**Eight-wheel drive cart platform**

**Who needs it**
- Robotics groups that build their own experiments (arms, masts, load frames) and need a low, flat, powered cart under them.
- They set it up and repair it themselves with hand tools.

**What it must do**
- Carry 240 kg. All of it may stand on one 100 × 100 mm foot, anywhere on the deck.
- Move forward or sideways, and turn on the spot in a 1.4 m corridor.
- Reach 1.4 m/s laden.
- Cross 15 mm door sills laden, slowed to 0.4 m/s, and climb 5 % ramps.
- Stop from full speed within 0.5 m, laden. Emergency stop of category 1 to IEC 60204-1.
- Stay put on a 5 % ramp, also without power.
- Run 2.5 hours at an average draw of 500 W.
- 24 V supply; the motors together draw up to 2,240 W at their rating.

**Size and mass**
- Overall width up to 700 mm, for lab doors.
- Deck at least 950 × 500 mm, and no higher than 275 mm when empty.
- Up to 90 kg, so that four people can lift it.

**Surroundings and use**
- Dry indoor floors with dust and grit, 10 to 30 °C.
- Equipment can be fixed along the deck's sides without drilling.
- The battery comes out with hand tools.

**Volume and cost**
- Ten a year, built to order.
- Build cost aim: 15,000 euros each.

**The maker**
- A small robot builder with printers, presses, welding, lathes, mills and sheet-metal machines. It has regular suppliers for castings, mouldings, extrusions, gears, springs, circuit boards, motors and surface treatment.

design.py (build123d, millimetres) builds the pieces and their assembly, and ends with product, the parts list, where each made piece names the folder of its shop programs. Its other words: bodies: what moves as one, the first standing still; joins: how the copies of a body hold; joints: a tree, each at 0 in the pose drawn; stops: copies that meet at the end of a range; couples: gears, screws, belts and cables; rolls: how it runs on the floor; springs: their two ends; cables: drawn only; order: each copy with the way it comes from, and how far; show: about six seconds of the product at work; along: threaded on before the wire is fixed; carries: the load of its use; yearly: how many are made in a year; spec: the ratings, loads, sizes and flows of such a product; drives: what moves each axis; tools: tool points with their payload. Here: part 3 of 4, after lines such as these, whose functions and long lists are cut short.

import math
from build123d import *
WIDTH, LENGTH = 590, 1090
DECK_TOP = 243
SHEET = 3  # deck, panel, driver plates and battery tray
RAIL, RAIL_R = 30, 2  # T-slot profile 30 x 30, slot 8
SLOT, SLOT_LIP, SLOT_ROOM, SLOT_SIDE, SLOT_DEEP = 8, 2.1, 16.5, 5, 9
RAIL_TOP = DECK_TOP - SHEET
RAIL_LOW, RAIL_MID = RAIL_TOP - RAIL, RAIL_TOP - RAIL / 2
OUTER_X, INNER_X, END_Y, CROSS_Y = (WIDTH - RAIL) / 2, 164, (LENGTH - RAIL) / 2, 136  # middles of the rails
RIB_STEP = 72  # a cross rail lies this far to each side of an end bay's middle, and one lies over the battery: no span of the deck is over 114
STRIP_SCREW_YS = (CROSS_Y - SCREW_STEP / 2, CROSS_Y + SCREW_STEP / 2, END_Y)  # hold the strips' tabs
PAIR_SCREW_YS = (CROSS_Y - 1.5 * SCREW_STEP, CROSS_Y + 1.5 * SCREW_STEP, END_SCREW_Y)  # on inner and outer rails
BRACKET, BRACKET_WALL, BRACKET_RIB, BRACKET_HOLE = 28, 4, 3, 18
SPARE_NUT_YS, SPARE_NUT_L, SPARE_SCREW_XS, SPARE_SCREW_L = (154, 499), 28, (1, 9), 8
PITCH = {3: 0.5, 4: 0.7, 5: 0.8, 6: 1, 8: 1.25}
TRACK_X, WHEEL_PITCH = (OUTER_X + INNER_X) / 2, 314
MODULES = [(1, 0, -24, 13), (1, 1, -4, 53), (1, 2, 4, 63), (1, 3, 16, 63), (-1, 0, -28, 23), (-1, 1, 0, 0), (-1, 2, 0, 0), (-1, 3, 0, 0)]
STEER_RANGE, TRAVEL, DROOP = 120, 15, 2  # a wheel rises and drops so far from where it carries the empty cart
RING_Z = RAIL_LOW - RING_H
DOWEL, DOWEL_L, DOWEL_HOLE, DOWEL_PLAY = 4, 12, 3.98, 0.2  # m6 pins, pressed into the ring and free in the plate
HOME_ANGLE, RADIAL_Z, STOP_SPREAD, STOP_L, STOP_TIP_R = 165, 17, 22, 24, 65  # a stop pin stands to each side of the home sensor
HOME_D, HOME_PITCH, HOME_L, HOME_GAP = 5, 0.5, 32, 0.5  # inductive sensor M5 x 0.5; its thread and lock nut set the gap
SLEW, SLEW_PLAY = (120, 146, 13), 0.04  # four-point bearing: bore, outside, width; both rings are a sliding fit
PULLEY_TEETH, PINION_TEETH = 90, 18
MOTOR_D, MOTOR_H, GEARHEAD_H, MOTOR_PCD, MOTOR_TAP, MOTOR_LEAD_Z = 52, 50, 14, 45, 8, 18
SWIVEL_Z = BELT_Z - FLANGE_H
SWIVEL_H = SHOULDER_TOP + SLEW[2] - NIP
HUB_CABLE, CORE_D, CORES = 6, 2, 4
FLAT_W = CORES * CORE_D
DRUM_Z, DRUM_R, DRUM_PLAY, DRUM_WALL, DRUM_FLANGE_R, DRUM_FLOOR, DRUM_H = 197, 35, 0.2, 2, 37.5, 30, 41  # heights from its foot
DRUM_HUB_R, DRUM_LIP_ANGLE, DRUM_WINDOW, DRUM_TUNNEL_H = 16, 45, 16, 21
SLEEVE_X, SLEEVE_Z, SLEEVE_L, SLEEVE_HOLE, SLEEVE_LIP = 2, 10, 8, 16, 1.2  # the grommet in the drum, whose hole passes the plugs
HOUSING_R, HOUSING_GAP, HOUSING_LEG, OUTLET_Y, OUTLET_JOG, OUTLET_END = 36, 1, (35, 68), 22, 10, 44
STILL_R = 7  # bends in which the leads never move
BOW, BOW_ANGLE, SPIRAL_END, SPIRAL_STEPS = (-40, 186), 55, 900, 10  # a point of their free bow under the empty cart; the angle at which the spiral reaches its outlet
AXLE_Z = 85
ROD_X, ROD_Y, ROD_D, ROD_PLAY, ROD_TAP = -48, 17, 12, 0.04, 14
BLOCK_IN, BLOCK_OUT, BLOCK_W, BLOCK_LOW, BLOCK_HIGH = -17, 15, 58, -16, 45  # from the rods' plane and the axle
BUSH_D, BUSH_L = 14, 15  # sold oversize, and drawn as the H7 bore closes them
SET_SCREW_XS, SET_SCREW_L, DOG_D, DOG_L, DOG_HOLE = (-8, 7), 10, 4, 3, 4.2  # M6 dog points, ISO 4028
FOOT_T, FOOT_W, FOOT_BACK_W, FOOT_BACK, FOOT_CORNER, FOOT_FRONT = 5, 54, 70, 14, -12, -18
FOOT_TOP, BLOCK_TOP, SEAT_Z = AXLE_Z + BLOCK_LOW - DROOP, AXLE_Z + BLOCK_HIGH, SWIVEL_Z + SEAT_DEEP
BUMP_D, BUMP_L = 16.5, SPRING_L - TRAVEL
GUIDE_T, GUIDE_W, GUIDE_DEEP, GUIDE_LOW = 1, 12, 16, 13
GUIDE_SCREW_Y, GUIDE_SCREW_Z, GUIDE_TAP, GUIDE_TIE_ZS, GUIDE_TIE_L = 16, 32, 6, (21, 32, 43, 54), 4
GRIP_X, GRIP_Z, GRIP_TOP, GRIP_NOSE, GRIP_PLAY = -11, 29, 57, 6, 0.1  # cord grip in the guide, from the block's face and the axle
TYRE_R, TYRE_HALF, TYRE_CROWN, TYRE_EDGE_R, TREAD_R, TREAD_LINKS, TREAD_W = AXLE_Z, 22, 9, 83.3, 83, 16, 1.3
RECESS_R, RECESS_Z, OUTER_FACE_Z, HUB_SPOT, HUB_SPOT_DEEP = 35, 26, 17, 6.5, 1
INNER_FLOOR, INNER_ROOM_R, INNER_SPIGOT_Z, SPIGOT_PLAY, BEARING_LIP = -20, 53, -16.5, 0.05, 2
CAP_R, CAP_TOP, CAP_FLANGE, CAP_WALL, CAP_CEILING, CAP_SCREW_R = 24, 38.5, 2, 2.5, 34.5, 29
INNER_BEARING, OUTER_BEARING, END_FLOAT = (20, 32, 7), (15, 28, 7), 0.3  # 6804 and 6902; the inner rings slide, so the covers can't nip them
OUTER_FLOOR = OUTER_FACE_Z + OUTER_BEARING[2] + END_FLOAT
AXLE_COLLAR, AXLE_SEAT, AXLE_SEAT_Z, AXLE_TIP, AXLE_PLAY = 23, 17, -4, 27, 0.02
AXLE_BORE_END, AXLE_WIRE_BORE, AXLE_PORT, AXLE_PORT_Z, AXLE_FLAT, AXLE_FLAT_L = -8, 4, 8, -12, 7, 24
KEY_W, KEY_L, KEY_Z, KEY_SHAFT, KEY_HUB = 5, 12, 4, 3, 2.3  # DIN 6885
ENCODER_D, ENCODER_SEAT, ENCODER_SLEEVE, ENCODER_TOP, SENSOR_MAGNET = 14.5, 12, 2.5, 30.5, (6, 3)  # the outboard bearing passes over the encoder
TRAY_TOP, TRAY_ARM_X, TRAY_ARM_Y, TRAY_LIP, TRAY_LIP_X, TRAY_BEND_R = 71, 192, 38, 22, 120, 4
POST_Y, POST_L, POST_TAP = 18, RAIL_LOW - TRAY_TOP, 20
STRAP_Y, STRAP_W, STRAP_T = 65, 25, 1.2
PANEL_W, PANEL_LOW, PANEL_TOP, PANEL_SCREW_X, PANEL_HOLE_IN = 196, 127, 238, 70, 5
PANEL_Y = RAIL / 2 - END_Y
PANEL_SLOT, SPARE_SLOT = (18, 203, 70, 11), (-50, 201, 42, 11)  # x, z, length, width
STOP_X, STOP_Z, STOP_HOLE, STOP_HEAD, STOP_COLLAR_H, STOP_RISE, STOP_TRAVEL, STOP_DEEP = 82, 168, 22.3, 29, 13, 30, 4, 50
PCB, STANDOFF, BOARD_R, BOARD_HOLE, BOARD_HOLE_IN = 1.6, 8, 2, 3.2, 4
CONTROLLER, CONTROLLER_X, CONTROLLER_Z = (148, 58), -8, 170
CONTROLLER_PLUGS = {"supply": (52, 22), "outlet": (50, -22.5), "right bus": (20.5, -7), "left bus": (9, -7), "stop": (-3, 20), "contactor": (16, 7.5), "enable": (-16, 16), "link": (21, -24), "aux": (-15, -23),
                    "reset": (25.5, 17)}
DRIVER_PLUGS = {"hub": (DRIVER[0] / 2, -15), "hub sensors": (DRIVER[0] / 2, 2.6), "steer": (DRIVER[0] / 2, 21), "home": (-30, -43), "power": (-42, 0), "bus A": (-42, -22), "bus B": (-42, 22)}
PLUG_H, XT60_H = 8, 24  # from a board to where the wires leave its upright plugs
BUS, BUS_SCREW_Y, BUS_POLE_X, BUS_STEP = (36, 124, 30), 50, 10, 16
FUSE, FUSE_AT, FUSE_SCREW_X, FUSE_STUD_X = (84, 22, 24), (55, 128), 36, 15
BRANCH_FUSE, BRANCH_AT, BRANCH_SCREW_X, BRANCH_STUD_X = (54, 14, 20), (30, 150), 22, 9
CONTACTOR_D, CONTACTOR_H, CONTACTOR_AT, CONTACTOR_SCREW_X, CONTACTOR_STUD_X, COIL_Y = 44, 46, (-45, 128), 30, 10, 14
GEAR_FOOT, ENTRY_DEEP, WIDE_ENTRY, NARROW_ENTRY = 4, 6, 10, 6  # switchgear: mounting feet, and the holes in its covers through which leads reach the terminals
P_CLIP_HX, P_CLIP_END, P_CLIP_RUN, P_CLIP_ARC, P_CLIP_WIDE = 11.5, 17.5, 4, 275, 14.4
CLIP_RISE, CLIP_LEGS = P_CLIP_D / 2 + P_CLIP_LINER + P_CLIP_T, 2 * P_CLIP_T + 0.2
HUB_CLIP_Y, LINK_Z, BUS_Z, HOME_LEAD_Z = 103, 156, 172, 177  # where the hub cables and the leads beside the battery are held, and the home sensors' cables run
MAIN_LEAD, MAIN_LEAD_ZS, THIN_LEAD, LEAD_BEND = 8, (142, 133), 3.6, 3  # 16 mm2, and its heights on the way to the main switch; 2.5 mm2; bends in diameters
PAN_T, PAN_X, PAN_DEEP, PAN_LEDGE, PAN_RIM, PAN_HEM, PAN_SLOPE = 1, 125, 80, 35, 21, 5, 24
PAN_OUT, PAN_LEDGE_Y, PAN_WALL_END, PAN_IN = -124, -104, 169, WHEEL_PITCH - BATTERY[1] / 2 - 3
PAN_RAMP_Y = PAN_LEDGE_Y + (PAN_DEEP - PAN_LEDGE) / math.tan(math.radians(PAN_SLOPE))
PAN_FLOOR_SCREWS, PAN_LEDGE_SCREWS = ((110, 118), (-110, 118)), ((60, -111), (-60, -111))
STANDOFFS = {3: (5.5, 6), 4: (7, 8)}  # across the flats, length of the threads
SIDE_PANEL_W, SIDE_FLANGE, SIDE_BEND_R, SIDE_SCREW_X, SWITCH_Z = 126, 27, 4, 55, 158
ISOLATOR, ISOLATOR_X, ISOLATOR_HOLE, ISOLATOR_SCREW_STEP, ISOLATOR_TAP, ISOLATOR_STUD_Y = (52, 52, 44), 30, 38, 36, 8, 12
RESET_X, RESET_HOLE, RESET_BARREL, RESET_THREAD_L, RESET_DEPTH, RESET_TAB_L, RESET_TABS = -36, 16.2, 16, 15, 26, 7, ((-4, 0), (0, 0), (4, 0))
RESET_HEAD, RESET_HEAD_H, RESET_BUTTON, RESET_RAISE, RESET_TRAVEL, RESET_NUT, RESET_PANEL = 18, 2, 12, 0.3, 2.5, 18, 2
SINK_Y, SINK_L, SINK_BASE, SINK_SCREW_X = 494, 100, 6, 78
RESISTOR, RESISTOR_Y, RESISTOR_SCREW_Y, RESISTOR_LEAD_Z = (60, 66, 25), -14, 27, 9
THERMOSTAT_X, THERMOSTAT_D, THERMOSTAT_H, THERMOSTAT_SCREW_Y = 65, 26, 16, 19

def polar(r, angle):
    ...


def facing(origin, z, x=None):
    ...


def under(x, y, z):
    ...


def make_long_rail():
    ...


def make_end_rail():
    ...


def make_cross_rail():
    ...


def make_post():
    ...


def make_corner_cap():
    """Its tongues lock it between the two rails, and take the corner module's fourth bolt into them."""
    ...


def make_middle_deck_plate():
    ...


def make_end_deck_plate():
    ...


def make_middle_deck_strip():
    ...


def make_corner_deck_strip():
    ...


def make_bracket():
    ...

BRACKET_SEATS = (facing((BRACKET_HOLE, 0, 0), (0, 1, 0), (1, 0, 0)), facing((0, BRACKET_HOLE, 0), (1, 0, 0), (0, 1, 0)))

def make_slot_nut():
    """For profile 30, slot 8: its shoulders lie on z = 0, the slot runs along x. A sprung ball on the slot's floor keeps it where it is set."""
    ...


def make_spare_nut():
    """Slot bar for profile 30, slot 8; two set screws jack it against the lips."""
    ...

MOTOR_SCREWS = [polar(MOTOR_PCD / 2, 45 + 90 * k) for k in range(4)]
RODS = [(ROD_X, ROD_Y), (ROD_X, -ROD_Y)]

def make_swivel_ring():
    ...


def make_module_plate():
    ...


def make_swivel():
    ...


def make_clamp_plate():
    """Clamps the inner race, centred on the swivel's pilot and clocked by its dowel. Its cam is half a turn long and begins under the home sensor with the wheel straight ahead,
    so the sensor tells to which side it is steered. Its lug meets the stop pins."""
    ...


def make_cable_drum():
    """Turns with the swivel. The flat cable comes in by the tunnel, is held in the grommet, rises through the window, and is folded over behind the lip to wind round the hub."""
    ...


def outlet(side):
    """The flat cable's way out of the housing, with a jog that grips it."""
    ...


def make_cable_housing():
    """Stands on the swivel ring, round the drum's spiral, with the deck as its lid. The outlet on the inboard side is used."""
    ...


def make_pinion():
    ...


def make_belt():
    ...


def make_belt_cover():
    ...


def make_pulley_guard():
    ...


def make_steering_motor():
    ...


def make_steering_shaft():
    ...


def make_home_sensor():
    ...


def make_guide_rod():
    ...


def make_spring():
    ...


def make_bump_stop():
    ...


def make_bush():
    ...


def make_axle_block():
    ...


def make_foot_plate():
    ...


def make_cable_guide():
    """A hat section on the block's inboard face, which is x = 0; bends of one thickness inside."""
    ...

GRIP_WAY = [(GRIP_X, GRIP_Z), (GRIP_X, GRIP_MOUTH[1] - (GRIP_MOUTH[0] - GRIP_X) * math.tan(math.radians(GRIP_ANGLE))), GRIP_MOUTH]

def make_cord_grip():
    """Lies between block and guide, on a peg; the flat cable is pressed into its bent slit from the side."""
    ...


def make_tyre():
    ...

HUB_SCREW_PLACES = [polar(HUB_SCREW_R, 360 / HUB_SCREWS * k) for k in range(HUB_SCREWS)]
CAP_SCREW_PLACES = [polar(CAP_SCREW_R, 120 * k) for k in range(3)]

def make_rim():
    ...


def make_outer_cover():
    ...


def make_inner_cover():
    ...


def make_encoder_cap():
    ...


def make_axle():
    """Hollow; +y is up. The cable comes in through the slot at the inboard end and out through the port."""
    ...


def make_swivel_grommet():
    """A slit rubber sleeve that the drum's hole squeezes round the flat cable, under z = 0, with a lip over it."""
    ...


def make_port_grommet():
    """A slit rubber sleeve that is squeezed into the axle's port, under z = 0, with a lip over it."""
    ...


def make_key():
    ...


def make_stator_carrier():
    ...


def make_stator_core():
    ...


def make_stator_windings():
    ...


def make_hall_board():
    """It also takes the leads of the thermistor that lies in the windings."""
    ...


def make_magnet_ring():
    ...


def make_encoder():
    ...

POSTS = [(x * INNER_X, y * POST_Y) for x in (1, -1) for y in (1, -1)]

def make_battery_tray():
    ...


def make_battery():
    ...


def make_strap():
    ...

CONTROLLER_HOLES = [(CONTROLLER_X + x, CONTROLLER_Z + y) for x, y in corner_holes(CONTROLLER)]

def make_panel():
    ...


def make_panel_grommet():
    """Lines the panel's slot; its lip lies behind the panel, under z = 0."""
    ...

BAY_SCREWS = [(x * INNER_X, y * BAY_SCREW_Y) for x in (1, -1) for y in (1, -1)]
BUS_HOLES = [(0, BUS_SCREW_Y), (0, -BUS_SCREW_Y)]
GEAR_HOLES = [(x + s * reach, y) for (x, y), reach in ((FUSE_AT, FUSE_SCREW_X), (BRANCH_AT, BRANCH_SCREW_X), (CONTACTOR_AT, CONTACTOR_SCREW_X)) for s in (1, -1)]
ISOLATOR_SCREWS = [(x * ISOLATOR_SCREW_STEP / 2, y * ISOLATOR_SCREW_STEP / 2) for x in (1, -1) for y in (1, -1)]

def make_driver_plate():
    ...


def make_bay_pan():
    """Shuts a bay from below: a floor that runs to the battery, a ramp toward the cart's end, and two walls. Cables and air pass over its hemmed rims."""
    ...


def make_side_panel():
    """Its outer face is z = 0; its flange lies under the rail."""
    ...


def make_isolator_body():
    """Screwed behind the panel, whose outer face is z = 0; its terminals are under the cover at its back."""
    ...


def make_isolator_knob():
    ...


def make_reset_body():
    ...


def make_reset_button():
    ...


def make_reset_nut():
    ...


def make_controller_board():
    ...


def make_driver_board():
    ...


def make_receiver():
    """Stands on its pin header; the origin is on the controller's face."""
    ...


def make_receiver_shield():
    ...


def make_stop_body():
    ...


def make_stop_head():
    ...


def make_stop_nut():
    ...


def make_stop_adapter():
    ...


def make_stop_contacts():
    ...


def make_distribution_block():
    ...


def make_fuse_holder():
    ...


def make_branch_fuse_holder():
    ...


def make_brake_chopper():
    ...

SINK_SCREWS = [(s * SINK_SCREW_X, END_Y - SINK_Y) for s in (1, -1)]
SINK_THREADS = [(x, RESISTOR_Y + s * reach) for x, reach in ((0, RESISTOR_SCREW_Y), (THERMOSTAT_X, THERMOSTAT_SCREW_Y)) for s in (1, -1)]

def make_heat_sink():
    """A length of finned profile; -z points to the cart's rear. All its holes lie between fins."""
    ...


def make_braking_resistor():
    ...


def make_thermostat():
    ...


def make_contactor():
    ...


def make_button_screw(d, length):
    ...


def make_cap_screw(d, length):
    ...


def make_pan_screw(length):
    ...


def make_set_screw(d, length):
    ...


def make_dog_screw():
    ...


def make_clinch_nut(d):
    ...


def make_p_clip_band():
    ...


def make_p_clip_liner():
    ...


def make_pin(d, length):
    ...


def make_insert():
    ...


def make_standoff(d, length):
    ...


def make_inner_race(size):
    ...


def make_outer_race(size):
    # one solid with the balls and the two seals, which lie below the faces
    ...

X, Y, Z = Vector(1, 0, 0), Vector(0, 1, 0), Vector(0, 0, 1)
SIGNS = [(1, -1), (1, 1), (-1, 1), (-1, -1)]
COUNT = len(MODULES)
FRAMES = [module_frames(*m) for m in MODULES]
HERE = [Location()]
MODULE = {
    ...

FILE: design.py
    "Guide rod": ("swivel", "swivel", [Pos(x, y, FOOT_TOP) for x, y in RODS]),
    "Rod screw": ("swivel", "swivel", [Pos(x, y, SWIVEL_Z + SWIVEL_H) for x, y in RODS]),
    "Bump stop": ("swivel", "swivel", [Pos(x, y, SEAT_Z - BUMP_L) for x, y in RODS]),
    "Spring": ("swivel", "swivel", [Pos(x, y, BLOCK_TOP) for x, y in RODS]),
    "Foot plate": ("swivel", "swivel", [Pos(ROD_X, 0, FOOT_TOP - FOOT_T)]),
    "Foot screw": ("swivel", "swivel", [under(x, y, FOOT_TOP - FOOT_T) for x, y in RODS]),
    "Axle block": ("slider", "swivel", [Pos(ROD_X, 0, AXLE_Z)]),
    "Upper bush": ("slider", "swivel", [Pos(x, y, BLOCK_TOP - BUSH_L) for x, y in RODS]),
    "Lower bush": ("slider", "swivel", [Pos(x, y, AXLE_Z + BLOCK_LOW) for x, y in RODS]),
    "Axle set screw": ("slider", "swivel", [under(ROD_X + x, 0, AXLE_Z - AXLE_FLAT - SET_SCREW_L + DOG_L) for x in SET_SCREW_XS]),
    "Cable guide": ("slider", "swivel", [Pos(ROD_X + BLOCK_IN, 0, AXLE_Z)]),
    "Cord grip": ("slider", "swivel", [Pos(ROD_X + BLOCK_IN, 0, AXLE_Z)]),
    "Guide screw": ("slider", "swivel", [facing((ROD_X + BLOCK_IN - GUIDE_T, s * GUIDE_SCREW_Y, AXLE_Z + GUIDE_SCREW_Z), -X) for s in (1, -1)]),
    "Axle": ("slider", "hub", HERE),
    "Port grommet": ("slider", "hub", [facing((0, AXLE_COLLAR / 2, AXLE_PORT_Z), Y, X)]),
    "Key": ("slider", "hub", [facing((0, AXLE_SEAT / 2 - KEY_SHAFT, KEY_Z), Y, Z)]),
    "Stator carrier": ("slider", "hub", HERE),
    "Stator core": ("slider", "hub", HERE),
    "Stator windings": ("slider", "hub", HERE),
    "Hall board": ("slider", "hub", HERE),
    "Wheel encoder": ("slider", "hub", HERE),
    "Inboard bearing inner race": ("slider", "hub", [Pos(Z=INNER_FLOOR - INNER_BEARING[2])]),
    "Outboard bearing inner race": ("slider", "hub", [Pos(Z=OUTER_FLOOR - OUTER_BEARING[2])]),
    "Inboard bearing outer race": ("wheel", "hub", [Pos(Z=INNER_FLOOR - INNER_BEARING[2])]),
    "Outboard bearing outer race": ("wheel", "hub", [Pos(Z=OUTER_FLOOR - OUTER_BEARING[2])]),
    "Rim": ("wheel", "wheel", HERE),
    "Tyre": ("wheel", "wheel", HERE),
    "Magnet ring": ("wheel", "wheel", HERE),
    "Outer cover": ("wheel", "wheel", HERE),
    "Inner cover": ("wheel", "wheel", HERE),
    "Outer cover screw": ("wheel", "wheel", [Pos(x, y, TYRE_HALF - HUB_SPOT_DEEP) for x, y in HUB_SCREW_PLACES]),
    "Inner cover screw": ("wheel", "wheel", [under(x, y, -TYRE_HALF) for x, y in HUB_SCREW_PLACES]),
    "Encoder cap": ("wheel", "wheel", HERE),
    "Cap screw": ("wheel", "wheel", [Pos(x, y, RECESS_Z + CAP_FLANGE) for x, y in CAP_SCREW_PLACES]),
    "Encoder magnet": ("wheel", "wheel", [Pos(Z=CAP_CEILING - SENSOR_MAGNET[1])]),
}
PLACES = {name: [frames[frame] * place for frames in FRAMES for place in places] for name, (_, frame, places) in MODULE.items()}


def bracket_at(corner, leg, other_leg):
    return facing(corner, leg.cross(other_leg), leg)


def on_top(x, y):
    return facing((x, y, RAIL_TOP), Z, X if abs(y) == END_Y else Y)


def below(x, y):
    return facing((x, y, RAIL_LOW), -Z, X if abs(y) == END_Y else Y)


BAYS = [Pos(0, -WHEEL_PITCH, RAIL_LOW - SHEET), Location((0, WHEEL_PITCH, RAIL_LOW - SHEET), (0, 0, 180))]
PANEL = facing((0, PANEL_Y, 0), -Y, X)  # on its front face
CONTROLLER_AT = PANEL * Pos(CONTROLLER_X, CONTROLLER_Z, STANDOFF)
STOP_AT = PANEL * Pos(STOP_X, STOP_Z)
SIDE_PANEL = facing((RAIL / 2 - OUTER_X, 0, 0), -X, -Y)  # on its outer face
ISOLATOR_AT, RESET_AT = (SIDE_PANEL * Pos(x, SWITCH_Z) for x in (ISOLATOR_X, RESET_X))
SINK = Pos(0, SINK_Y, RAIL_LOW)
PAN_FIXINGS = [[bay * Pos(x, y) for bay in BAYS for x, y in holes] for holes in (PAN_FLOOR_SCREWS, PAN_LEDGE_SCREWS)]
GEAR_FIXINGS = [bay * Pos(x, y) for bay, holes in zip(BAYS, (BUS_HOLES + GEAR_HOLES, BUS_HOLES + GEAR_HOLES[:2])) for x, y in holes]
RIB_YS = [bay * WHEEL_PITCH + s * RIB_STEP for bay in (-1, 1) for s in (-1, 1)] + [0]
PLACES |= {
    "Long rail": [facing((x, 0, RAIL_MID), Y, X) for x in (OUTER_X, -OUTER_X, INNER_X, -INNER_X)],
    "End rail": [facing((0, y, RAIL_MID), X, Y) for y in (-END_Y, END_Y)],
    "Cross rail": [facing((0, y, RAIL_MID), X, Y) for y in (-CROSS_Y, CROSS_Y, *RIB_YS)],
    "Post": [Pos(x, y, TRAY_TOP) for x, y in POSTS],
    "Corner cap": [Location((x * OUTER_X, y * END_Y, RAIL_LOW), (0, 0, 90 * k - 90)) for k, (x, y) in enumerate(SIGNS)],
    "Cap insert": [under(x * OUTER_X, y * END_Y, RAIL_LOW) for x, y in SIGNS],
    "Bracket": [bracket_at((x * (rail_x - RAIL / 2), y * (END_Y - RAIL / 2), RAIL_MID), X * -x, Y * -y) for rail_x in (OUTER_X, INNER_X) for x, y in SIGNS]
    + [bracket_at((x * (INNER_X - RAIL / 2), y * (CROSS_Y + RAIL / 2), RAIL_MID), X * -x, Y * y) for x, y in SIGNS]
    + [bracket_at((x, y + math.copysign(RAIL / 2, y), RAIL_LOW), Y * math.copysign(1, y), -Z) for x, y in POSTS]
    + [bracket_at((x * (INNER_X - RAIL / 2), rib + y * RAIL / 2, RAIL_MID), X * -x, Y * y) for rib in RIB_YS for x, y in SIGNS],

    "Spare nut": [facing((WIDTH / 2 - SLOT_LIP, y, RAIL_MID), X, Y) for y in SPARE_NUT_YS],
    "Middle deck plate": [Pos(Z=RAIL_TOP)],
    "End deck plate": [Location((0, 0, RAIL_TOP), (0, 0, a)) for a in (0, 180)],
    "Middle deck strip": [Location((0, 0, RAIL_TOP), (0, 0, a)) for a in (0, 180)],
    "Corner deck strip": [Rot(Z=a) * place for a in (0, 180) for place in (Pos(Z=RAIL_TOP), under(0, 0, DECK_TOP))],
    "Battery tray": [Pos(Z=TRAY_TOP)],
    "Tray screw": [under(x, y, TRAY_TOP - SHEET) for x, y in POSTS],
    "Battery": [Pos(Z=TRAY_TOP)],
    "Battery strap": [Pos(0, y, TRAY_TOP) for y in (-STRAP_Y, STRAP_Y)],
    "Driver plate": BAYS,
    "Distribution block": [bay * under(0, 0, 0) for bay in BAYS],
    "Fuse holder": [BAYS[0] * under(*FUSE_AT, 0)],
    "Branch fuse holder": [BAYS[0] * under(*BRANCH_AT, 0)],
    "Contactor": [BAYS[0] * under(*CONTACTOR_AT, 0)],
    "Brake chopper": [BAYS[1] * under(*FUSE_AT, 0)],
    "Switchgear screw": [f * under(0, 0, -GEAR_FOOT) for f in GEAR_FIXINGS],
    "Switchgear clinch nut": [f * Pos(Z=SHEET) for f in GEAR_FIXINGS],
    "Bay pan": BAYS,
    "Pan standoff": [f * under(0, 0, 0) for f in PAN_FIXINGS[0]],
    "Ledge standoff": [f * under(0, 0, 0) for f in PAN_FIXINGS[1]],
    "Pan clinch nut": [f * Pos(Z=SHEET) for fixings in PAN_FIXINGS for f in fixings],
    "Pan screw": [f * under(0, 0, -deep - PAN_T) for fixings, deep in zip(PAN_FIXINGS, (PAN_DEEP, PAN_LEDGE)) for f in fixings],
    "Heat sink": [SINK * Rot(X=90)],
    "Braking resistor": [SINK * Pos(0, RESISTOR_Y)],
    "Thermostat": [SINK * Pos(THERMOSTAT_X, RESISTOR_Y)],
    "Resistor screw": [SINK * Pos(x, y, GEAR_FOOT) for x, y in SINK_THREADS],
    "Side panel": [SIDE_PANEL],
    "Main switch body": [ISOLATOR_AT],
    "Main switch knob": [ISOLATOR_AT * Pos(Z=0.2)],
    "Main switch screw": [ISOLATOR_AT * Pos(x, y) for x, y in ISOLATOR_SCREWS],
    **dict.fromkeys(("Reset body", "Reset button"), [RESET_AT]),
    "Reset nut": [RESET_AT * Pos(Z=RESET_PANEL - SHEET)],
    "Panel": [PANEL * Pos(Z=-SHEET)],
    "Panel grommet": [PANEL * Pos(*PANEL_SLOT[:2], -SHEET)],
    "Panel clinch nut": [PANEL * under(x, y, -SHEET) for x, y in CONTROLLER_HOLES],
    "Controller standoff": [PANEL * Pos(x, y) for x, y in CONTROLLER_HOLES],
    "Controller board": [CONTROLLER_AT],
    "Controller screw": [PANEL * Pos(x, y, STANDOFF + PCB) for x, y in CONTROLLER_HOLES],
    "Receiver": [CONTROLLER_AT * Pos(Z=PCB)],
    "Receiver shield": [CONTROLLER_AT * Pos(Z=PCB)],
    "Stop button body": [STOP_AT],
    "Stop button head": [STOP_AT],
    "Stop button nut": [STOP_AT * Pos(Z=-SHEET - 6)],
    "Stop button adapter": [STOP_AT * Pos(Z=-SHEET - 10)],
    "Stop button contacts": [STOP_AT * Pos(Z=-SHEET - 28)],
}

# Fixings in the slots: on the rail's face, z outward, x along the slot
DECK_FIXINGS = [on_top(sx * x, sy * y) for x, ys in ((INNER_X, STRIP_SCREW_YS + PAIR_SCREW_YS), (OUTER_X, PAIR_SCREW_YS)) for y in ys for sx, sy in SIGNS]
BRACKET_FIXINGS = [bracket * seat for bracket in PLACES["Bracket"] for seat in BRACKET_SEATS]
BAY_FIXINGS = [below(*tuple((bay * Pos(x, y)).position)[:2]) for bay in BAYS for x, y in BAY_SCREWS]
PANEL_FIXINGS = [facing((s * PANEL_SCREW_X, PANEL_Y, RAIL_MID), Y, X) for s in (1, -1)]
SIDE_FIXINGS = [below(-OUTER_X, s * SIDE_SCREW_X) for s in (1, -1)]
SINK_FIXINGS = [below(x, SINK_Y + y) for x, y in SINK_SCREWS]
MODULE_FIXINGS = [below(x, y) for x, y in ((round(b.position.X), round(b.position.Y)) for b in PLACES["Module bolt"]) if (abs(x), abs(y)) != (OUTER_X, END_Y)]
CLIP_FIXINGS = [frames["tip"] * facing((side * (1 - 2 * (row % 2)) * (INNER_X - TRACK_X), HUB_CLIP_Y + P_CLIP_HX, RAIL_LOW), -Z, -Y) for (side, row, _, _), frames in zip(MODULES, FRAMES)]
CLIP_FIXINGS += [facing((x * (INNER_X - RAIL / 2), y * POST_Y, z + y * P_CLIP_HX), X * -x, Z * -y) for x in (1, -1) for y, z in ((-1, LINK_Z), (1, BUS_Z))]
PLACES |= {
    "Spare nut screw": [nut * Pos(x, 0, SLOT_LIP - SLOT_DEEP + SPARE_SCREW_L) for nut in PLACES["Spare nut"] for x in SPARE_SCREW_XS],
    "Slot nut": [f * Pos(Z=-SLOT_LIP) for f in DECK_FIXINGS + BRACKET_FIXINGS + BAY_FIXINGS + PANEL_FIXINGS + MODULE_FIXINGS + CLIP_FIXINGS + SIDE_FIXINGS + SINK_FIXINGS],
    **dict.fromkeys(("Clip band", "Clip liner"), [f * Location((P_CLIP_HX, 0, 0), (0, 0, 180)) for f in CLIP_FIXINGS]),
    "Clip screw": [f * Pos(Z=CLIP_LEGS) for f in CLIP_FIXINGS],
    "Deck screw": [f * Pos(Z=SHEET) for f in DECK_FIXINGS],
    "Bracket screw": [f * Pos(Z=BRACKET_WALL) for f in BRACKET_FIXINGS],
    "Driver plate screw": [f * Pos(Z=SHEET) for f in BAY_FIXINGS],
    "Panel screw": [f * Pos(Z=SHEET) for f in PANEL_FIXINGS],
    "Side panel screw": [f * Pos(Z=SHEET) for f in SIDE_FIXINGS],
    "Heat sink screw": [f * Pos(Z=SINK_BASE) for f in SINK_FIXINGS],
}


def copies(name, piece):
    return [place * piece for place in PLACES[name]]


if __name__ == "__main__":
    assembly = Compound(children=[
        *copies("Long rail", make_long_rail()),  # Long rail
        *copies("End rail", make_end_rail()),  # End rail
        *copies("Cross rail", make_cross_rail()),  # Cross rail
        *copies("Post", make_post()),  # Post
        *copies("Corner cap", make_corner_cap()),  # Corner cap
        *copies("Cap insert", make_insert()),  # Cap insert
        *copies("Bracket", make_bracket()),  # Bracket
        *copies("Bracket screw", make_button_screw(5, 10)),  # Bracket screw
        *copies("Slot nut", make_slot_nut()),  # Slot nut
        *copies("Spare nut", make_spare_nut()),  # Spare nut
        *copies("Spare nut screw", make_set_screw(5, SPARE_SCREW_L)),  # Spare nut screw
        *copies("Middle deck plate", make_middle_deck_plate()),  # Middle deck plate
        *copies("End deck plate", make_end_deck_plate()),  # End deck plate
        *copies("Middle deck strip", make_middle_deck_strip()),  # Middle deck strip
        *copies("Corner deck strip", make_corner_deck_strip()),  # Corner deck strip
        *copies("Deck screw", make_button_screw(5, 10)),  # Deck screw
        *copies("Swivel ring", make_swivel_ring()),  # Swivel ring
        *copies("Swivel bearing outer race", make_outer_race(SLEW)),  # Swivel bearing outer race
        *copies("Swivel bearing inner race", make_inner_race(SLEW)),  # Swivel bearing inner race
        *copies("Ring dowel", make_pin(DOWEL, DOWEL_L)),  # Ring dowel
        *copies("Stop pin", make_pin(DOWEL, STOP_L)),  # Stop pin
        *copies("Home sensor", make_home_sensor()),  # Home sensor
        *copies("Module plate", make_module_plate()),  # Module plate
        *copies("Plate screw", make_button_screw(4, 12)),  # Plate screw
        *copies("Module bolt", make_button_screw(5, 35)),  # Module bolt
        *copies("Steering motor", make_steering_motor()),  # Steering motor
        *copies("Steering shaft", make_steering_shaft()),  # Steering shaft
        *copies("Motor screw", make_button_screw(4, 10)),  # Motor screw
        *copies("Pinion", make_pinion()),  # Pinion
        *copies("Pinion set screw", make_set_screw(3, 4)),  # Pinion set screw
        *copies("Belt", make_belt()),  # Belt
        *copies("Belt cover", make_belt_cover()),  # Belt cover
        *copies("Belt cover screw", make_cap_screw(3, 10)),  # Belt cover screw
        *copies("Pulley guard", make_pulley_guard()),  # Pulley guard
        *copies("Guard screw", make_cap_screw(3, 6)),  # Guard screw
        *copies("Swivel", make_swivel()),  # Swivel
        *copies("Clamp plate", make_clamp_plate()),  # Clamp plate
        *copies("Clamp screw", make_button_screw(4, 12)),  # Clamp screw
        *copies("Clamp dowel", make_pin(DOWEL, DOWEL_L)),  # Clamp dowel
        *copies("Cable drum", make_cable_drum()),  # Cable drum
        *copies("Drum screw", make_cap_screw(3, 10)),  # Drum screw
        *copies("Cable housing", make_cable_housing()),  # Cable housing
        *copies("Housing screw", make_cap_screw(3, 10)),  # Housing screw
        *copies("Swivel grommet", make_swivel_grommet()),  # Swivel grommet
        *copies("Guide rod", make_guide_rod()),  # Guide rod
        *copies("Rod screw", make_button_screw(6, 16)),  # Rod screw
        *copies("Bump stop", make_bump_stop()),  # Bump stop
        *copies("Spring", make_spring()),  # Spring
        *copies("Foot plate", make_foot_plate()),  # Foot plate
        *copies("Foot screw", make_button_screw(6, 16)),  # Foot screw
        *copies("Axle block", make_axle_block()),  # Axle block
        *copies("Upper bush", make_bush()),  # Upper bush
        *copies("Lower bush", make_bush()),  # Lower bush
        *copies("Axle set screw", make_dog_screw()),  # Axle set screw
        *copies("Cable guide", make_cable_guide()),  # Cable guide
        *copies("Cord grip", make_cord_grip()),  # Cord grip
        *copies("Guide screw", make_cap_screw(3, 6)),  # Guide screw
        *copies("Axle", make_axle()),  # Axle
        *copies("Port grommet", make_port_grommet()),  # Port grommet
        *copies("Key", make_key()),  # Key
        *copies("Stator carrier", make_stator_carrier()),  # Stator carrier
        *copies("Stator core", make_stator_core()),  # Stator core
        *copies("Stator windings", make_stator_windings()),  # Stator windings
        *copies("Hall board", make_hall_board()),  # Hall board
        *copies("Wheel encoder", make_encoder()),  # Wheel encoder
        *copies("Inboard bearing inner race", make_inner_race(INNER_BEARING)),  # Inboard bearing inner race
        *copies("Inboard bearing outer race", make_outer_race(INNER_BEARING)),  # Inboard bearing outer race
        *copies("Outboard bearing inner race", make_inner_race(OUTER_BEARING)),  # Outboard bearing inner race
        *copies("Outboard bearing outer race", make_outer_race(OUTER_BEARING)),  # Outboard bearing outer race
        *copies("Rim", make_rim()),  # Rim
        *copies("Tyre", make_tyre()),  # Tyre
        *copies("Magnet ring", make_magnet_ring()),  # Magnet ring
        *copies("Outer cover", make_outer_cover()),  # Outer cover
        *copies("Inner cover", make_inner_cover()),  # Inner cover
        *copies("Outer cover screw", make_pan_screw(10)),  # Outer cover screw
        *copies("Inner cover screw", make_pan_screw(10)),  # Inner cover screw
        *copies("Encoder cap", make_encoder_cap()),  # Encoder cap
        *copies("Cap screw", make_pan_screw(8)),  # Cap screw
        *copies("Encoder magnet", make_pin(*SENSOR_MAGNET)),  # Encoder magnet
        *copies("Battery tray", make_battery_tray()),  # Battery tray
        *copies("Tray screw", make_button_screw(8, 20)),  # Tray screw
        *copies("Battery", make_battery()),  # Battery
        *copies("Battery strap", make_strap()),  # Battery strap
        *copies("Driver plate", make_driver_plate()),  # Driver plate
        *copies("Driver plate screw", make_button_screw(5, 10)),  # Driver plate screw
        *copies("Driver standoff", make_standoff(3, STANDOFF)),  # Driver standoff
        *copies("Driver clinch nut", make_clinch_nut(3)),  # Driver clinch nut
        *copies("Driver board", make_driver_board()),  # Driver board
        *copies("Driver screw", make_cap_screw(3, 6)),  # Driver screw
        *copies("Distribution block", make_distribution_block()),  # Distribution block
        *copies("Fuse holder", make_fuse_holder()),  # Fuse holder
        *copies("Branch fuse holder", make_branch_fuse_holder()),  # Branch fuse holder
        *copies("Contactor", make_contactor()),  # Contactor
        *copies("Brake chopper", make_brake_chopper()),  # Brake chopper
        *copies("Switchgear screw", make_cap_screw(4, 10)),  # Switchgear screw
        *copies("Switchgear clinch nut", make_clinch_nut(4)),  # Switchgear clinch nut
        *copies("Bay pan", make_bay_pan()),  # Bay pan
        *copies("Pan standoff", make_standoff(4, PAN_DEEP)),  # Pan standoff
        *copies("Ledge standoff", make_standoff(4, PAN_LEDGE)),  # Ledge standoff
        *copies("Pan clinch nut", make_clinch_nut(4)),  # Pan clinch nut
        *copies("Pan screw", make_button_screw(4, 8)),  # Pan screw
        *copies("Heat sink", make_heat_sink()),  # Heat sink
        *copies("Heat sink screw", make_cap_screw(5, 12)),  # Heat sink screw
        *copies("Braking resistor", make_braking_resistor()),  # Braking resistor
        *copies("Thermostat", make_thermostat()),  # Thermostat
        *copies("Resistor screw", make_cap_screw(4, 10)),  # Resistor screw
        *copies("Side panel", make_side_panel()),  # Side panel
        *copies("Side panel screw", make_button_screw(5, 10)),  # Side panel screw
        *copies("Main switch body", make_isolator_body()),  # Main switch body
        *copies("Main switch knob", make_isolator_knob()),  # Main switch knob
        *copies("Main switch screw", make_button_screw(4, 10)),  # Main switch screw
        *copies("Reset body", make_reset_body()),  # Reset body
        *copies("Reset button", make_reset_button()),  # Reset button
        *copies("Reset nut", make_reset_nut()),  # Reset nut
        *copies("Clip band", make_p_clip_band()),  # Clip band
        *copies("Clip liner", make_p_clip_liner()),  # Clip liner
        *copies("Clip screw", make_button_screw(5, 8)),  # Clip screw
        *copies("Panel", make_panel()),  # Panel
        *copies("Panel screw", make_button_screw(5, 10)),  # Panel screw
        *copies("Panel grommet", make_panel_grommet()),  # Panel grommet
        *copies("Panel clinch nut", make_clinch_nut(3)),  # Panel clinch nut
        *copies("Controller standoff", make_standoff(3, STANDOFF)),  # Controller standoff
        *copies("Controller board", make_controller_board()),  # Controller board
        *copies("Controller screw", make_cap_screw(3, 6)),  # Controller screw
        *copies("Receiver", make_receiver()),  # Receiver
        *copies("Receiver shield", make_receiver_shield()),  # Receiver shield
        *copies("Stop button body", make_stop_body()),  # Stop button body
        *copies("Stop button head", make_stop_head()),  # Stop button head
        *copies("Stop button nut", make_stop_nut()),  # Stop button nut
        *copies("Stop button adapter", make_stop_adapter()),  # Stop button adapter
        *copies("Stop button contacts", make_stop_contacts()),  # Stop button contacts
    ])


# ---- The product
def numbers(name, k=None):
    """The copies of a piece; with k, those of that module."""
    each = len(PLACES[name]) // (1 if k is None else COUNT)
    return [f"{name}-{(k or 0) * each + i + 1}" for i in range(each)]


def one(name, k):
    return numbers(name, k)[0]


def place_of(copy):
    name, _, number = copy.rpartition("-")
    return PLACES[name][int(number) - 1]


def spot(frame, *point):
    return [round(v, 4) for v in (frame * Pos(*point)).position]


def way(frame, *direction):
    return [round(v, 6) for v in ((frame * Pos(*direction)).position - frame.position).normalized()]


def made(name, material, finish):
    return {name: {"folder": name.lower().replace(" ", "_"), "material": material, "finish": finish}}


def bought(name, what, material, finish, grams, **more):
    return {name: {"bought": what, "material": material, "finish": finish, "grams": grams, **more}}


def standard(what, finish, *names):
    return {name: {"bought": what, "finish": finish} for name in names}


def thread(d, start, end, male=False, pitch=None):
    return {"male": male, "d": d, "pitch": pitch or PITCH[d], "from": list(start), "to": list(end)}


BAR, SHEET_ALLOY, PROFILE = "aluminium 6061-T6", "aluminium 5052-H32", "aluminium 6063-T6"
GEAR_MOTOR = "brushless gear motor 24 V 40 W, planetary 16:1, 1.6 N m, 187 rpm, with Hall sensors and encoder"
STATOR = "wound hub motor stator 101 x 28, 27 slots, 24 V 150 W, class F, with Hall sensors and 10 k thermistor"
SLEW_BEARING = "thin section bearing 120 x 146 x 13, four-point, sealed, 18 kN"
STOP_BUTTON = "emergency stop button 22 mm, 29 mm head, twist release, 2 NC, 10 A"
PACK = "LiFePO4 battery 24 V 60 Ah 1440 Wh with protection board (100 A, 200 A for 5 s), thermistor, on-off switch, touch-proof sockets and folding handles"
MAIN_SWITCH = "rotary battery isolator switch 200 A 48 V, off-on, panel mounting, with terminal cover"
RESET_KEY = "panel push button 16 mm, momentary, flush, 3 A"
GAMEPAD = "radio gamepad receiver module 3.3 V"
P_CLIP = "P-clip 6 mm, band 12 wide, rubber-lined steel, M5"
PIECES = {}
for entry in (
    *[made(name, PROFILE, "anodised aluminium") for name in ("Long rail", "End rail", "Cross rail", "Post")], made("Heat sink", PROFILE, "black anodised aluminium"),
    *[made(name, SHEET_ALLOY, "aluminium") for name in ("Middle deck plate", "End deck plate", "Middle deck strip", "Corner deck strip", "Module plate", "Foot plate", "Cable guide",
                                                        "Battery tray", "Driver plate", "Panel", "Bay pan", "Side panel")],
    *[made(name, BAR, "aluminium") for name in ("Swivel ring", "Swivel", "Clamp plate", "Pinion", "Axle block", "Stator carrier", "Rim")],
    *[made(name, BAR, "black paint") for name in ("Outer cover", "Inner cover")],
    *[made(name, "PA12", "black plastic") for name in ("Corner cap", "Encoder cap", "Cord grip")],
    *[made(name, "PA12", "#2c2f32 plastic") for name in ("Belt cover", "Pulley guard", "Cable drum", "Cable housing")],
    made("Guide rod", "hardened shaft steel", "ground steel"), made("Axle", "steel C45", "blackened steel"), made("Spring", "spring steel", "steel"),
    made("Controller board", "FR4", "green plastic"), made("Driver board", "FR4", "green plastic"),
    standard("ISO7380 M5x10", "stainless steel", "Deck screw", "Bracket screw", "Driver plate screw", "Panel screw", "Side panel screw"), standard("ISO7380 M5x35", "stainless steel", "Module bolt"),
    standard("ISO7380 M4x12", "stainless steel", "Plate screw", "Clamp screw"), standard("ISO7380 M4x10", "stainless steel", "Motor screw", "Main switch screw"),
    standard("ISO7380 M4x8", "stainless steel", "Pan screw"), standard("ISO4762 M5x12", "blackened steel", "Heat sink screw"),
    standard("ISO7380 M6x16", "blackened steel", "Rod screw", "Foot screw"), standard("ISO7380 M8x20", "blackened steel", "Tray screw"),
    standard("ISO4762 M3x6", "blackened steel", "Guide screw", "Guard screw", "Driver screw", "Controller screw"), standard("ISO4762 M3x10", "blackened steel", "Belt cover screw", "Drum screw", "Housing screw"),
    standard("ISO4762 M4x10", "blackened steel", "Switchgear screw", "Resistor screw"), standard("ISO7380 M5x8", "stainless steel", "Clip screw"), standard("ISO4026 M3x4", "blackened steel", "Pinion set screw"),
    bought("Axle set screw", "dog point set screw M6 x 10, ISO 4028", "hardened steel", "blackened steel", 1.3, threads=[thread(6, (0, 0, 0), (0, 0, DOG_L - SET_SCREW_L), True)]),
    standard("CLINCH M3", "zinc steel", "Driver clinch nut", "Panel clinch nut"), standard("CLINCH M4", "zinc steel", "Switchgear clinch nut", "Pan clinch nut"),
    bought("Stop pin", "hardened dowel pin 4 m6 x 24, steel, ISO 8734", "hardened steel, 60 HRC", "ground steel", 2.4),
    standard("ISO7045 M3x10", "stainless steel", "Outer cover screw", "Inner cover screw"), standard("ISO7045 M3x8", "stainless steel", "Cap screw"),
    standard("ISO2338 4x12", "steel", "Ring dowel", "Clamp dowel"), standard("INSERT M5x10", "brass", "Cap insert"),
    standard("MAGNET 6x3", "nickel", "Encoder magnet"),  # magnetised across its diameter
    standard("BEARING 6804", "steel", "Inboard bearing inner race", "Inboard bearing outer race"), standard("BEARING 6902", "steel", "Outboard bearing inner race", "Outboard bearing outer race"),
    bought("Swivel bearing outer race", SLEW_BEARING, "bearing steel", "ground steel", 260), bought("Swivel bearing inner race", SLEW_BEARING, "bearing steel", "ground steel", 160),
    bought("Slot nut", "T-slot nut for profile 30, slot 8, M5, with sprung ball, steel", "mild steel", "zinc steel", 6.4, threads=[thread(5, (0, 0, 1.6), (0, 0, -4.2))]),
    bought("Spare nut", "slot bar for profile 30, slot 8, 28 long, 2 x M5, steel", "mild steel", "zinc steel", 12, threads=[thread(5, (x, 0, 1.6), (x, 0, -4.6)) for x in SPARE_SCREW_XS]),
    standard("ISO4026 M5x8", "stainless steel", "Spare nut screw"),
    bought("Bracket", "die-cast corner bracket 28 x 28 for profile 30", "aluminium A380", "aluminium", 19),
    bought("Steering motor", GEAR_MOTOR, "steel", "black paint", 440, threads=[thread(4, (x, y, 0), (x, y, MOTOR_TAP)) for x, y in MOTOR_SCREWS]), bought("Steering shaft", GEAR_MOTOR, "steel", "steel", 30),
    bought("Belt", "timing belt round-tooth 5 mm (5GT, 250 N working pull), 9 wide, endless, 540 long, 108 teeth", "rubber", "black rubber", 19, flexible=True),
    bought("Home sensor", "inductive proximity sensor M5 x 0.5, 1 mm on all metals, NPN, 10 to 30 V, with lock nut", "stainless steel", "stainless steel", 6, threads=[thread(HOME_D, (0, 0, 0), (0, 0, HOME_L), True, HOME_PITCH)]),
    *[bought(name, "wrapped composite bush 12 x 14 x 15", "mild steel strip with sintered bronze and PTFE lining", "tin-plated steel", 4.6) for name in ("Upper bush", "Lower bush")],
    bought("Bump stop", "urethane bump stop 16.5 x 33 for a 12 rod, 95 Shore A", "TPU", "black rubber", 4),
    bought("Swivel grommet", "slit rubber cable sleeve with lip, for a 16 hole and a flat cable 8 x 2", "rubber", "black rubber", 2.2),
    bought("Port grommet", "slit rubber cable sleeve with lip, for a 8 hole", "rubber", "black rubber", 0.4), bought("Panel grommet", "oblong rubber grommet for a slot 70 x 11", "rubber", "black rubber", 1.5),
    bought("Clip band", P_CLIP, "zinc steel", "zinc steel", 4.4), bought("Clip liner", P_CLIP, "rubber", "black rubber", 0.7, flexible=True),
    bought("Key", "parallel key DIN6885 A 5 x 5 x 12, steel C45", "steel C45", "bright steel", 2.1),
    bought("Stator core", STATOR, "laminated silicon steel", "steel", 720), bought("Stator windings", STATOR, "copper", "copper", 340), bought("Hall board", STATOR, "FR4", "green plastic", 3),
    bought("Magnet ring", "hub motor magnet ring 112 x 30, 30 poles, N38SH", "steel ring with neodymium magnets", "nickel", 370),
    bought("Wheel encoder", "on-axis magnetic encoder 14.5 mm, 4096 steps, 5 V, outputs 3.3 V", "pa6", "black plastic", 2),
    bought("Tyre", "airless honeycomb tyre 170 x 44", "rubber", "black rubber", 310),
    bought("Battery", PACK, "ABS", "black plastic", 12000),
    bought("Battery strap", "hook-and-loop battery strap 25 mm", "fabric", "black fabric", 18, flexible=True),
    bought("Distribution block", "blade fuse block 100 A, 5 ways, with minus bar, fuses and cover", "pa6", "black plastic", 150),
    bought("Fuse holder", "MIDI fuse holder with cover and fuse 100 A 32 V", "pa6", "black plastic", 50), bought("Branch fuse holder", "blade fuse holder with cover and fuse 7.5 A 32 V", "pa6", "black plastic", 16),
    bought("Contactor", "DC contactor 150 A with mirror contact and terminal cover, coil 24 V 4 W", "pa6", "black plastic", 230),
    bought("Brake chopper", "shunt regulator 31 V 26 A for an outside resistor, in an aluminium case", "aluminium", "anodised aluminium", 120),
    bought("Braking resistor", "thick-film power resistor 1.2 ohm 800 W for a heat sink, with terminal cover", "PBT-GF30", "black plastic", 110),
    bought("Thermostat", "bimetal disc thermostat 26 mm, 80 C, opens when hot, 40 A", "bakelite", "black plastic", 20),
    bought("Main switch body", MAIN_SWITCH, "PA6-GF30", "black plastic", 170, threads=[thread(4, (x, y, -SHEET), (x, y, -SHEET - ISOLATOR_TAP)) for x, y in ISOLATOR_SCREWS]),
    bought("Main switch knob", MAIN_SWITCH, "PA6-GF30", "red plastic", 12),
    bought("Reset body", RESET_KEY, "stainless steel 304", "stainless steel", 13.7, threads=[thread(RESET_BARREL, (0, 0, 0), (0, 0, -RESET_THREAD_L), True, 1)]),
    bought("Reset button", RESET_KEY, "stainless steel 304", "stainless steel", 2.3), bought("Reset nut", RESET_KEY, "nickel brass", "nickel", 2.4, threads=[thread(RESET_BARREL, (0, 0, -RESET_PANEL), (0, 0, -RESET_PANEL - 3), False, 1)]),
    *[bought(name, f"male-female hexagon standoff M{d} x {length} + {stud}, {across} across flats, brass", "brass", "brass", grams,
             threads=[thread(d, (0, 0, -1.5 * PITCH[d]), (0, 0, -stud), True), thread(d, (0, 0, length), (0, 0, length - stud))])
      for name, d, length, grams in (("Driver standoff", 3, STANDOFF, 1.78), ("Controller standoff", 3, STANDOFF, 1.78), ("Pan standoff", 4, PAN_DEEP, 29), ("Ledge standoff", 4, PAN_LEDGE, 12.5))
      for across, stud in [STANDOFFS[d]]],
    bought("Receiver", GAMEPAD, "FR4", "#23272e plastic", 6), bought("Receiver shield", GAMEPAD, "steel", "nickel", 1),
    bought("Stop button body", STOP_BUTTON, "pa6", "black plastic", 14, threads=[thread(22, (0, 0, -SHEET - 10), (0, 0, -0.5), True, 1.5)]), bought("Stop button head", STOP_BUTTON, "pa6", "red plastic", 9),
    bought("Stop button nut", STOP_BUTTON, "pa6", "light grey plastic", 4, threads=[thread(22, (0, 0, 0), (0, 0, 6), False, 1.5)]),
    bought("Stop button adapter", STOP_BUTTON, "pa6", "black plastic", 12), bought("Stop button contacts", STOP_BUTTON, "pa6", "#7a2438 plastic", 24),
):
    PIECES |= entry

NUMBERED = [(k, k + 1, frames) for k, frames in enumerate(FRAMES)]
BODIES = {"frame": ["Long rail-1"], "stop button": ["Stop button head-1"], "main switch": ["Main switch knob-1"], "reset button": ["Reset button-1"]}
JOINS = [["Receiver-1", "Controller board-1", "solder"]]
JOINS += [[insert, cap, "press"] for insert, cap in zip(numbers("Cap insert"), numbers("Corner cap"))]  # knurled, and set hot
JOINS += [[strap, held, "tie"] for strap in numbers("Battery strap") for held in ("Battery-1", "Battery tray-1")]  # closed by hook and loop
JOINS += [[copy, "Panel-1", "press"] for copy in numbers("Panel clinch nut") + numbers("Panel grommet")]
JOINS += [[nut, f"Driver plate-{1 + (place.position.Y > 0)}", "press"] for name in ("Driver clinch nut", "Switchgear clinch nut", "Pan clinch nut") for nut, place in zip(numbers(name), PLACES[name])]
JOINTS = [{"name": "stop button", "type": "slide", "on": "frame", "moves": "stop button", "at": spot(STOP_AT, 0, 0, STOP_RISE), "axis": [0, 1, 0], "range": [0, STOP_TRAVEL]}]  # it latches in until twisted
JOINTS += [{"name": "main switch", "type": "hinge", "on": "frame", "moves": "main switch", "at": spot(ISOLATOR_AT, 0, 0, 0), "axis": [-1, 0, 0], "range": [0, 90],
            "holds_by": ["Main switch body-1", "Main switch knob-1"]},
           {"name": "reset button", "type": "slide", "on": "frame", "moves": "reset button", "at": spot(RESET_AT, 0, 0, RESET_HEAD_H), "axis": [1, 0, 0], "range": [0, RESET_TRAVEL]}]
STOPS, COUPLES, SPRINGS, DRIVES = [], [], [], []
for k, n, frames in NUMBERED:
    for name, (body, _, _) in MODULE.items():
        if body != "frame":
            BODIES.setdefault(f"{body} {n}", []).extend(numbers(name, k))
    for piece, seat, how in (("Ring dowel", "Swivel ring", "press"), ("Stop pin", "Swivel ring", "press"), ("Upper bush", "Axle block", "press"), ("Lower bush", "Axle block", "press"),
                             ("Stator carrier", "Axle", "press"), ("Stator core", "Stator carrier", "glue"), ("Wheel encoder", "Axle", "glue"), ("Magnet ring", "Rim", "glue"), ("Tyre", "Rim", "press"),
                             ("Encoder magnet", "Encoder cap", "glue"), ("Inboard bearing outer race", "Inner cover", "press"), ("Outboard bearing outer race", "Outer cover", "press"),
                             ("Clamp dowel", "Swivel", "press"), ("Swivel grommet", "Cable drum", "press"), ("Port grommet", "Axle", "press")):
        JOINS += [[copy, one(seat, k), how] for copy in numbers(piece, k)]
    JOINS += [[stop, rod, "press"] for stop, rod in zip(numbers("Bump stop", k), numbers("Guide rod", k))]
    steer = MODULES[k][2]  # the controller keeps to STEER_RANGE; the stop pins lie 8 degrees further
    JOINTS += [
        {"name": f"steer {n}", "type": "hinge", "on": "frame", "moves": f"swivel {n}", "at": spot(frames["side"], 0, 0, RING_Z + SLEW[2] / 2), "axis": [0, 0, 1], "range": [-STEER_RANGE - steer, STEER_RANGE - steer]},
        {"name": f"suspension {n}", "type": "slide", "on": f"swivel {n}", "moves": f"slider {n}", "at": spot(frames["swivel"], ROD_X, 0, (FOOT_TOP + BLOCK_TOP) / 2), "axis": [0, 0, 1], "range": [-DROOP, TRAVEL]},  # under 0 over a dip
        {"name": f"drive {n}", "type": "hinge", "on": f"slider {n}", "moves": f"wheel {n}", "at": spot(frames["hub"], 0, 0, 0), "axis": way(frames["hub"], 0, 0, MODULES[k][0])},
        {"name": f"pinion {n}", "type": "hinge", "on": "frame", "moves": f"pinion {n}", "at": spot(frames["motor"], 0, 0, 0), "axis": [0, 0, 1]},
    ]
    STOPS += [{"joint": f"suspension {n}", "at": at, "between": [one("Axle block", k), one(stop, k)]} for at, stop in ((-DROOP, "Foot plate"), (TRAVEL, "Bump stop"))]
    COUPLES += [{"follows": f"pinion {n}", "drive": f"steer {n}", "ratio": PULLEY_TEETH / PINION_TEETH, "between": [one("Pinion", k), one("Swivel", k)], "belt": one("Belt", k)}]
    SPRINGS += [{"copy": copy, "from": [f"slider {n}", spot(frames["swivel"], x, y, BLOCK_TOP)], "to": [f"swivel {n}", spot(frames["swivel"], x, y, SEAT_Z)]} for copy, (x, y) in zip(numbers("Spring", k), RODS)]
    DRIVES += [{"joint": f"steer {n}", "by": [one("Steering motor", k), one("Steering shaft", k)], "rated": 7.5, "peak": 15, "speed": 180, "brake": False},
               {"joint": f"drive {n}", "by": [one("Stator core", k), one("Magnet ring", k)], "rated": 8, "peak": 16, "speed": 1080, "brake": False}]

# Electrics
# Battery rail, 24 V (29.2 on charge), 100 A: battery, 100 A fuse, main switch, contactor, on 16 mm2 silicone leads. Every terminal is under a cover. The main switch, on the left side
#   between the middle wheels, cuts every rail below; the battery's own button is for shipping, and stays on.
# Motor rail, 24 V, 93 A with all motors at their rating: contactor, front fuse block, and a 10 mm2 silicone link (47 A) to the rear one. Each driver's 2.5 mm2 pair leaves
#   a 25 A fuse in its block and ends in an XT60 plug. A driver takes 11.6 A rated (hub 151 W at the shaft, 72 W in its hot copper and 10 W in its iron; steering 45 W) and 25 A at peak
#   (hub 21 A, which gives 16 N m up to 130 rpm; steering 4 A). The controller keeps their sum to 100 A, or 200 A for 5 s. A driver's five hybrid polymer cans bear 15 A of ripple;
#   it makes 5.2 A rated and 12.5 A at peak. The front block's fifth way (2 A) takes the precharge wire, the rear one's (30 A) the chopper.
# Hub motors: at 8 N m the class F windings settle 108 K over the room. A thermistor in them reaches the driver, which lowers the current from 135 C and cuts it at 150 C.
# Chopper: when the battery refuses charge it holds the rail at 31 V through the 1.2 ohm resistor and the thermostat, in series; the controller keeps what the hubs return to 750 W.
#   Their heat sink sheds 3 W/K: the 139 W of a laden descent of 5 % without end, the 332 W of 10 % for 2.5 minutes. Then the thermostat opens, and at 33 V the drivers drop their
#   bridges, which brakes the cart by the hubs' short.
# Controller rail, 24 V, 7 A at most: from the main switch through the 7.5 A branch fuse. The free yellow plug takes a 5 A charger, with the main switch on, or feeds the user's equipment.
# Logic rail, 24 V, 1 A behind the controller's 2 A time-lag fuse: the controller, the contactor's coil (0.17 A) and, in the bus cables, the drivers' logic and sensors, which make their own
#   5 V and 3.3 V. It stays on through a stop, so the steering angles are kept.
# Each driver: hub motor by the hub cable through swivel and axle, whose two plugs (MR30 for the phases, JST GH for Hall sensors, encoder and thermistor) pass a 16 mm hole one behind
#   the other; steering motor and its encoder by the 4.5 mm cable; home sensor by the 2.5 mm cable; commands, run line and logic rail by the bus cable of its side. There are no fans.
# Braking without power: two relays on each driver short the hub's phases, unless motor rail, run line and processor all hold them open. The stop button, a blown fuse or a dead battery
#   so brakes the cart with 1200 N for each m/s: laden, it stops from 1.6 m/s in 0.4 m.
# Parking: the hubs have no holding brake, so the wheels are steered 45 degrees across each other, where they can't roll and need no current. The controller parks the cart whenever it
#   stands idle, before the battery runs flat, and after a stop.
# Stop circuit, category 1: the button's second contact breaks the run line, which at once gates off the hubs' bridges in hardware and shorts the hubs. A timer on each driver leaves the
#   steering 1.7 s in which to park, and then gates it off too. The first contact drops the controller's latching relay, and 2.4 s later a timer drops the contactor.
#   Twisting the button out restores nothing. The reset button beside the main switch sets the latch, 50 ohm charge the drivers' 7.2 mF (0.6 A, 1.6 s), and the contactor
#   closes at the next start command, if the rail is within 1.5 V of the battery. The controller reads both contacts, and won't hold the latch if the contactor's mirror contact shows a weld.
# The free white sockets are for the user's sensors and bumpers.
# Leads end in keyed plugs or ring terminals, which are not drawn
def station(frame, point, direction, body="frame"):
    return [body, spot(frame, *point), way(frame, *direction)]


def cable(d, colour, *stations):
    return {"d": d, "finish": f"{colour} plastic", "through": list(stations)}


def run(frame, points, r, body="frame"):
    """Straight runs through points, with bends of radius r between them."""
    points = [Vector(*p) for p in points]
    ways = [(b - a).normalized() for a, b in zip(points, points[1:])]
    places = [(points[0], ways[0])]
    for corner, before, after in zip(points[1:], ways, ways[1:]):
        leg = r * math.tan(math.radians(before.get_angle(after)) / 2)
        places += [(corner - before * leg, before), (corner + after * leg, after)]
    places += [(points[-1], ways[-1])]
    return [station(frame, point, along, body) for i, (point, along) in enumerate(places) if i == 0 or (point - places[i - 1][0]).length > 1]


def laid(d, colour, *points):
    """A lead that lies still."""
    return cable(d, colour, *run(WORLD, points, LEAD_BEND * d))


def hop(a, b, drop=None):
    """A loop that hangs between two terminals which both face down."""
    a, b = Vector(*a), Vector(*b)
    span = Vector(b.X - a.X, b.Y - a.Y)
    reach = min(span.length / 2, drop or 25)
    low, along = min(a.Z, b.Z) - reach, span.normalized()
    bottom = [a + along * reach, b - along * reach] if span.length > 2 * reach + 5 else [(a + b) / 2]
    return [station(WORLD, a, -Z), *[station(WORLD, (p.X, p.Y, low), along) for p in bottom], station(WORLD, b, Z)]


def driver_plug(k, name, shift=0, rise=PLUG_H):
    x, y = DRIVER_PLUGS[name]
    return spot(FRAMES[k]["driver"], x, y + shift, PCB + rise)


def stud(bay, x, y, height):
    return spot(BAYS[bay], x, y, ENTRY_DEEP - height)


def level(point, z):
    return point[0], point[1], z


def bus_stud(bay, pole, step):
    """Plus is on the cart's right in both bays."""
    return stud(bay, pole * (1 - 2 * bay) * BUS_POLE_X, step * BUS_STEP, BUS[2])


def from_controller(plug, shift, out, lane, rise=PLUG_H, lean=0):
    """A wire that leaves an upright plug, arches over the board and goes back through the panel's slot."""
    x, y = CONTROLLER_PLUGS[plug]
    start, end = Vector(x + shift[0], y + shift[1], PCB + rise), Vector(PANEL_SLOT[0] - CONTROLLER_X + lane, PANEL_SLOT[1] - CONTROLLER_Z, 0)
    along = Vector(end.X - start.X, end.Y - start.Y)
    crest = Vector((start.X + end.X) / 2 - lean, (start.Y + end.Y) / 2, out)
    return [station(CONTROLLER_AT, start, Z), station(CONTROLLER_AT, crest, along), station(CONTROLLER_AT, end + Z * start.Z, -Z), station(CONTROLLER_AT, end - Z * 2 * STANDOFF, -Z)]


def rising(point, along, reach=20):
    """A wire that comes in level and turns up into a terminal."""
    return [station(WORLD, Vector(*point) - Vector(*along).normalized() * reach - Z * reach, along), station(WORLD, point, Z)]


def falling(point, along, reach=20):
    """A wire that hangs from a terminal and turns level."""
    return [station(WORLD, point, -Z), station(WORLD, Vector(*point) + Vector(*along).normalized() * reach - Z * reach, along)]


def over_ledge(x, z=0):
    """A wire on its way into the front pan, and down its ramp."""
    ledge, floor = (PAN_LEDGE_Y - 6, 8 - PAN_LEDGE + z), (PAN_RAMP_Y - 30, 24 - PAN_DEEP + z)
    return [station(BAYS[0], (x, *ledge), (0, 1, -0.25)), station(BAYS[0], (x, *floor), (0, 1, -0.3))]


def hub_lead(k, t, across):
    """One lead of the flat cable, so far from its middle. It bows freely from cord grip to grommet, 103 long, and winds 2.4 turns from the drum to the housing, like a clock's spring.
    The suspension bends it to R43 empty, R29 laden and R25 at the bump stop, the steering to R17 at the least: 8.5 diameters and more."""
    side, swivel, slider, turning, y = FRAMES[k]["side"], FRAMES[k]["swivel"], f"slider {k + 1}", f"swivel {k + 1}", t * across
    inner, outer, turn = DRUM_HUB_R + CORE_D / 2, HOUSING_R - CORE_D / 2, STILL_R + (FLAT_W - CORE_D) / 2
    z, first = SPIRAL_Z + across, MODULES[k][2] - t * (DRUM_LIP_ANGLE + 5)
    sweep = -t * SPIRAL_END - first
    flare = math.log(outer / inner) / abs(math.radians(sweep))

    def wound(frame, r, angle, body, opening=0):
        return station(frame, (*polar(r, angle), z), polar(1, angle - t * (90 - math.degrees(opening))), body)

    bow_x, bow_z = polar(1, BOW_ANGLE)
    return [station(swivel, (CHANNEL_X, y / 3, SLEEVE_END_Z), Z, slider), *run(swivel * Pos(ROD_X + BLOCK_IN, y, AXLE_Z), [(x, 0, z) for x, z in GRIP_WAY], STILL_R, slider),
            station(swivel, (BOW[0], y, BOW[1]), (bow_x, 0, bow_z), turning),
            *run(swivel, [(SLEEVE_X - SLEEVE_LIP, y, DRUM_Z + SLEEVE_Z), (inner, y, DRUM_Z + SLEEVE_Z), (inner, y, SPIRAL_Z - turn)], STILL_R, turning),
            wound(swivel, inner, -t * math.degrees(turn / inner), turning), wound(side, inner, first, turning),
            *[wound(side, inner * (outer / inner) ** (i / SPIRAL_STEPS), first + sweep * i / SPIRAL_STEPS, turning if i <= SPIRAL_STEPS / 2 else "frame", flare) for i in range(1, SPIRAL_STEPS)],
            *run(side, [(x, t * v, z) for x, v in outlet(-1)], STILL_R), station(side, (OUTLET_JOG - outer, t * SLEEVE_START_Y, SPIRAL_Z + across / 3), (0, t, 0))]


WORLD = Location()
CHANNEL_X, SLEEVE_END_Z, SLEEVE_START_Y = ROD_X + BLOCK_IN + GRIP_X, AXLE_Z + 19, OUTLET_END + 9  # where the hub cable's round sleeves end and begin
SPIRAL_Z = DRUM_Z + DRUM_FLOOR + (FLAT_W + 1) / 2
CABLES = []
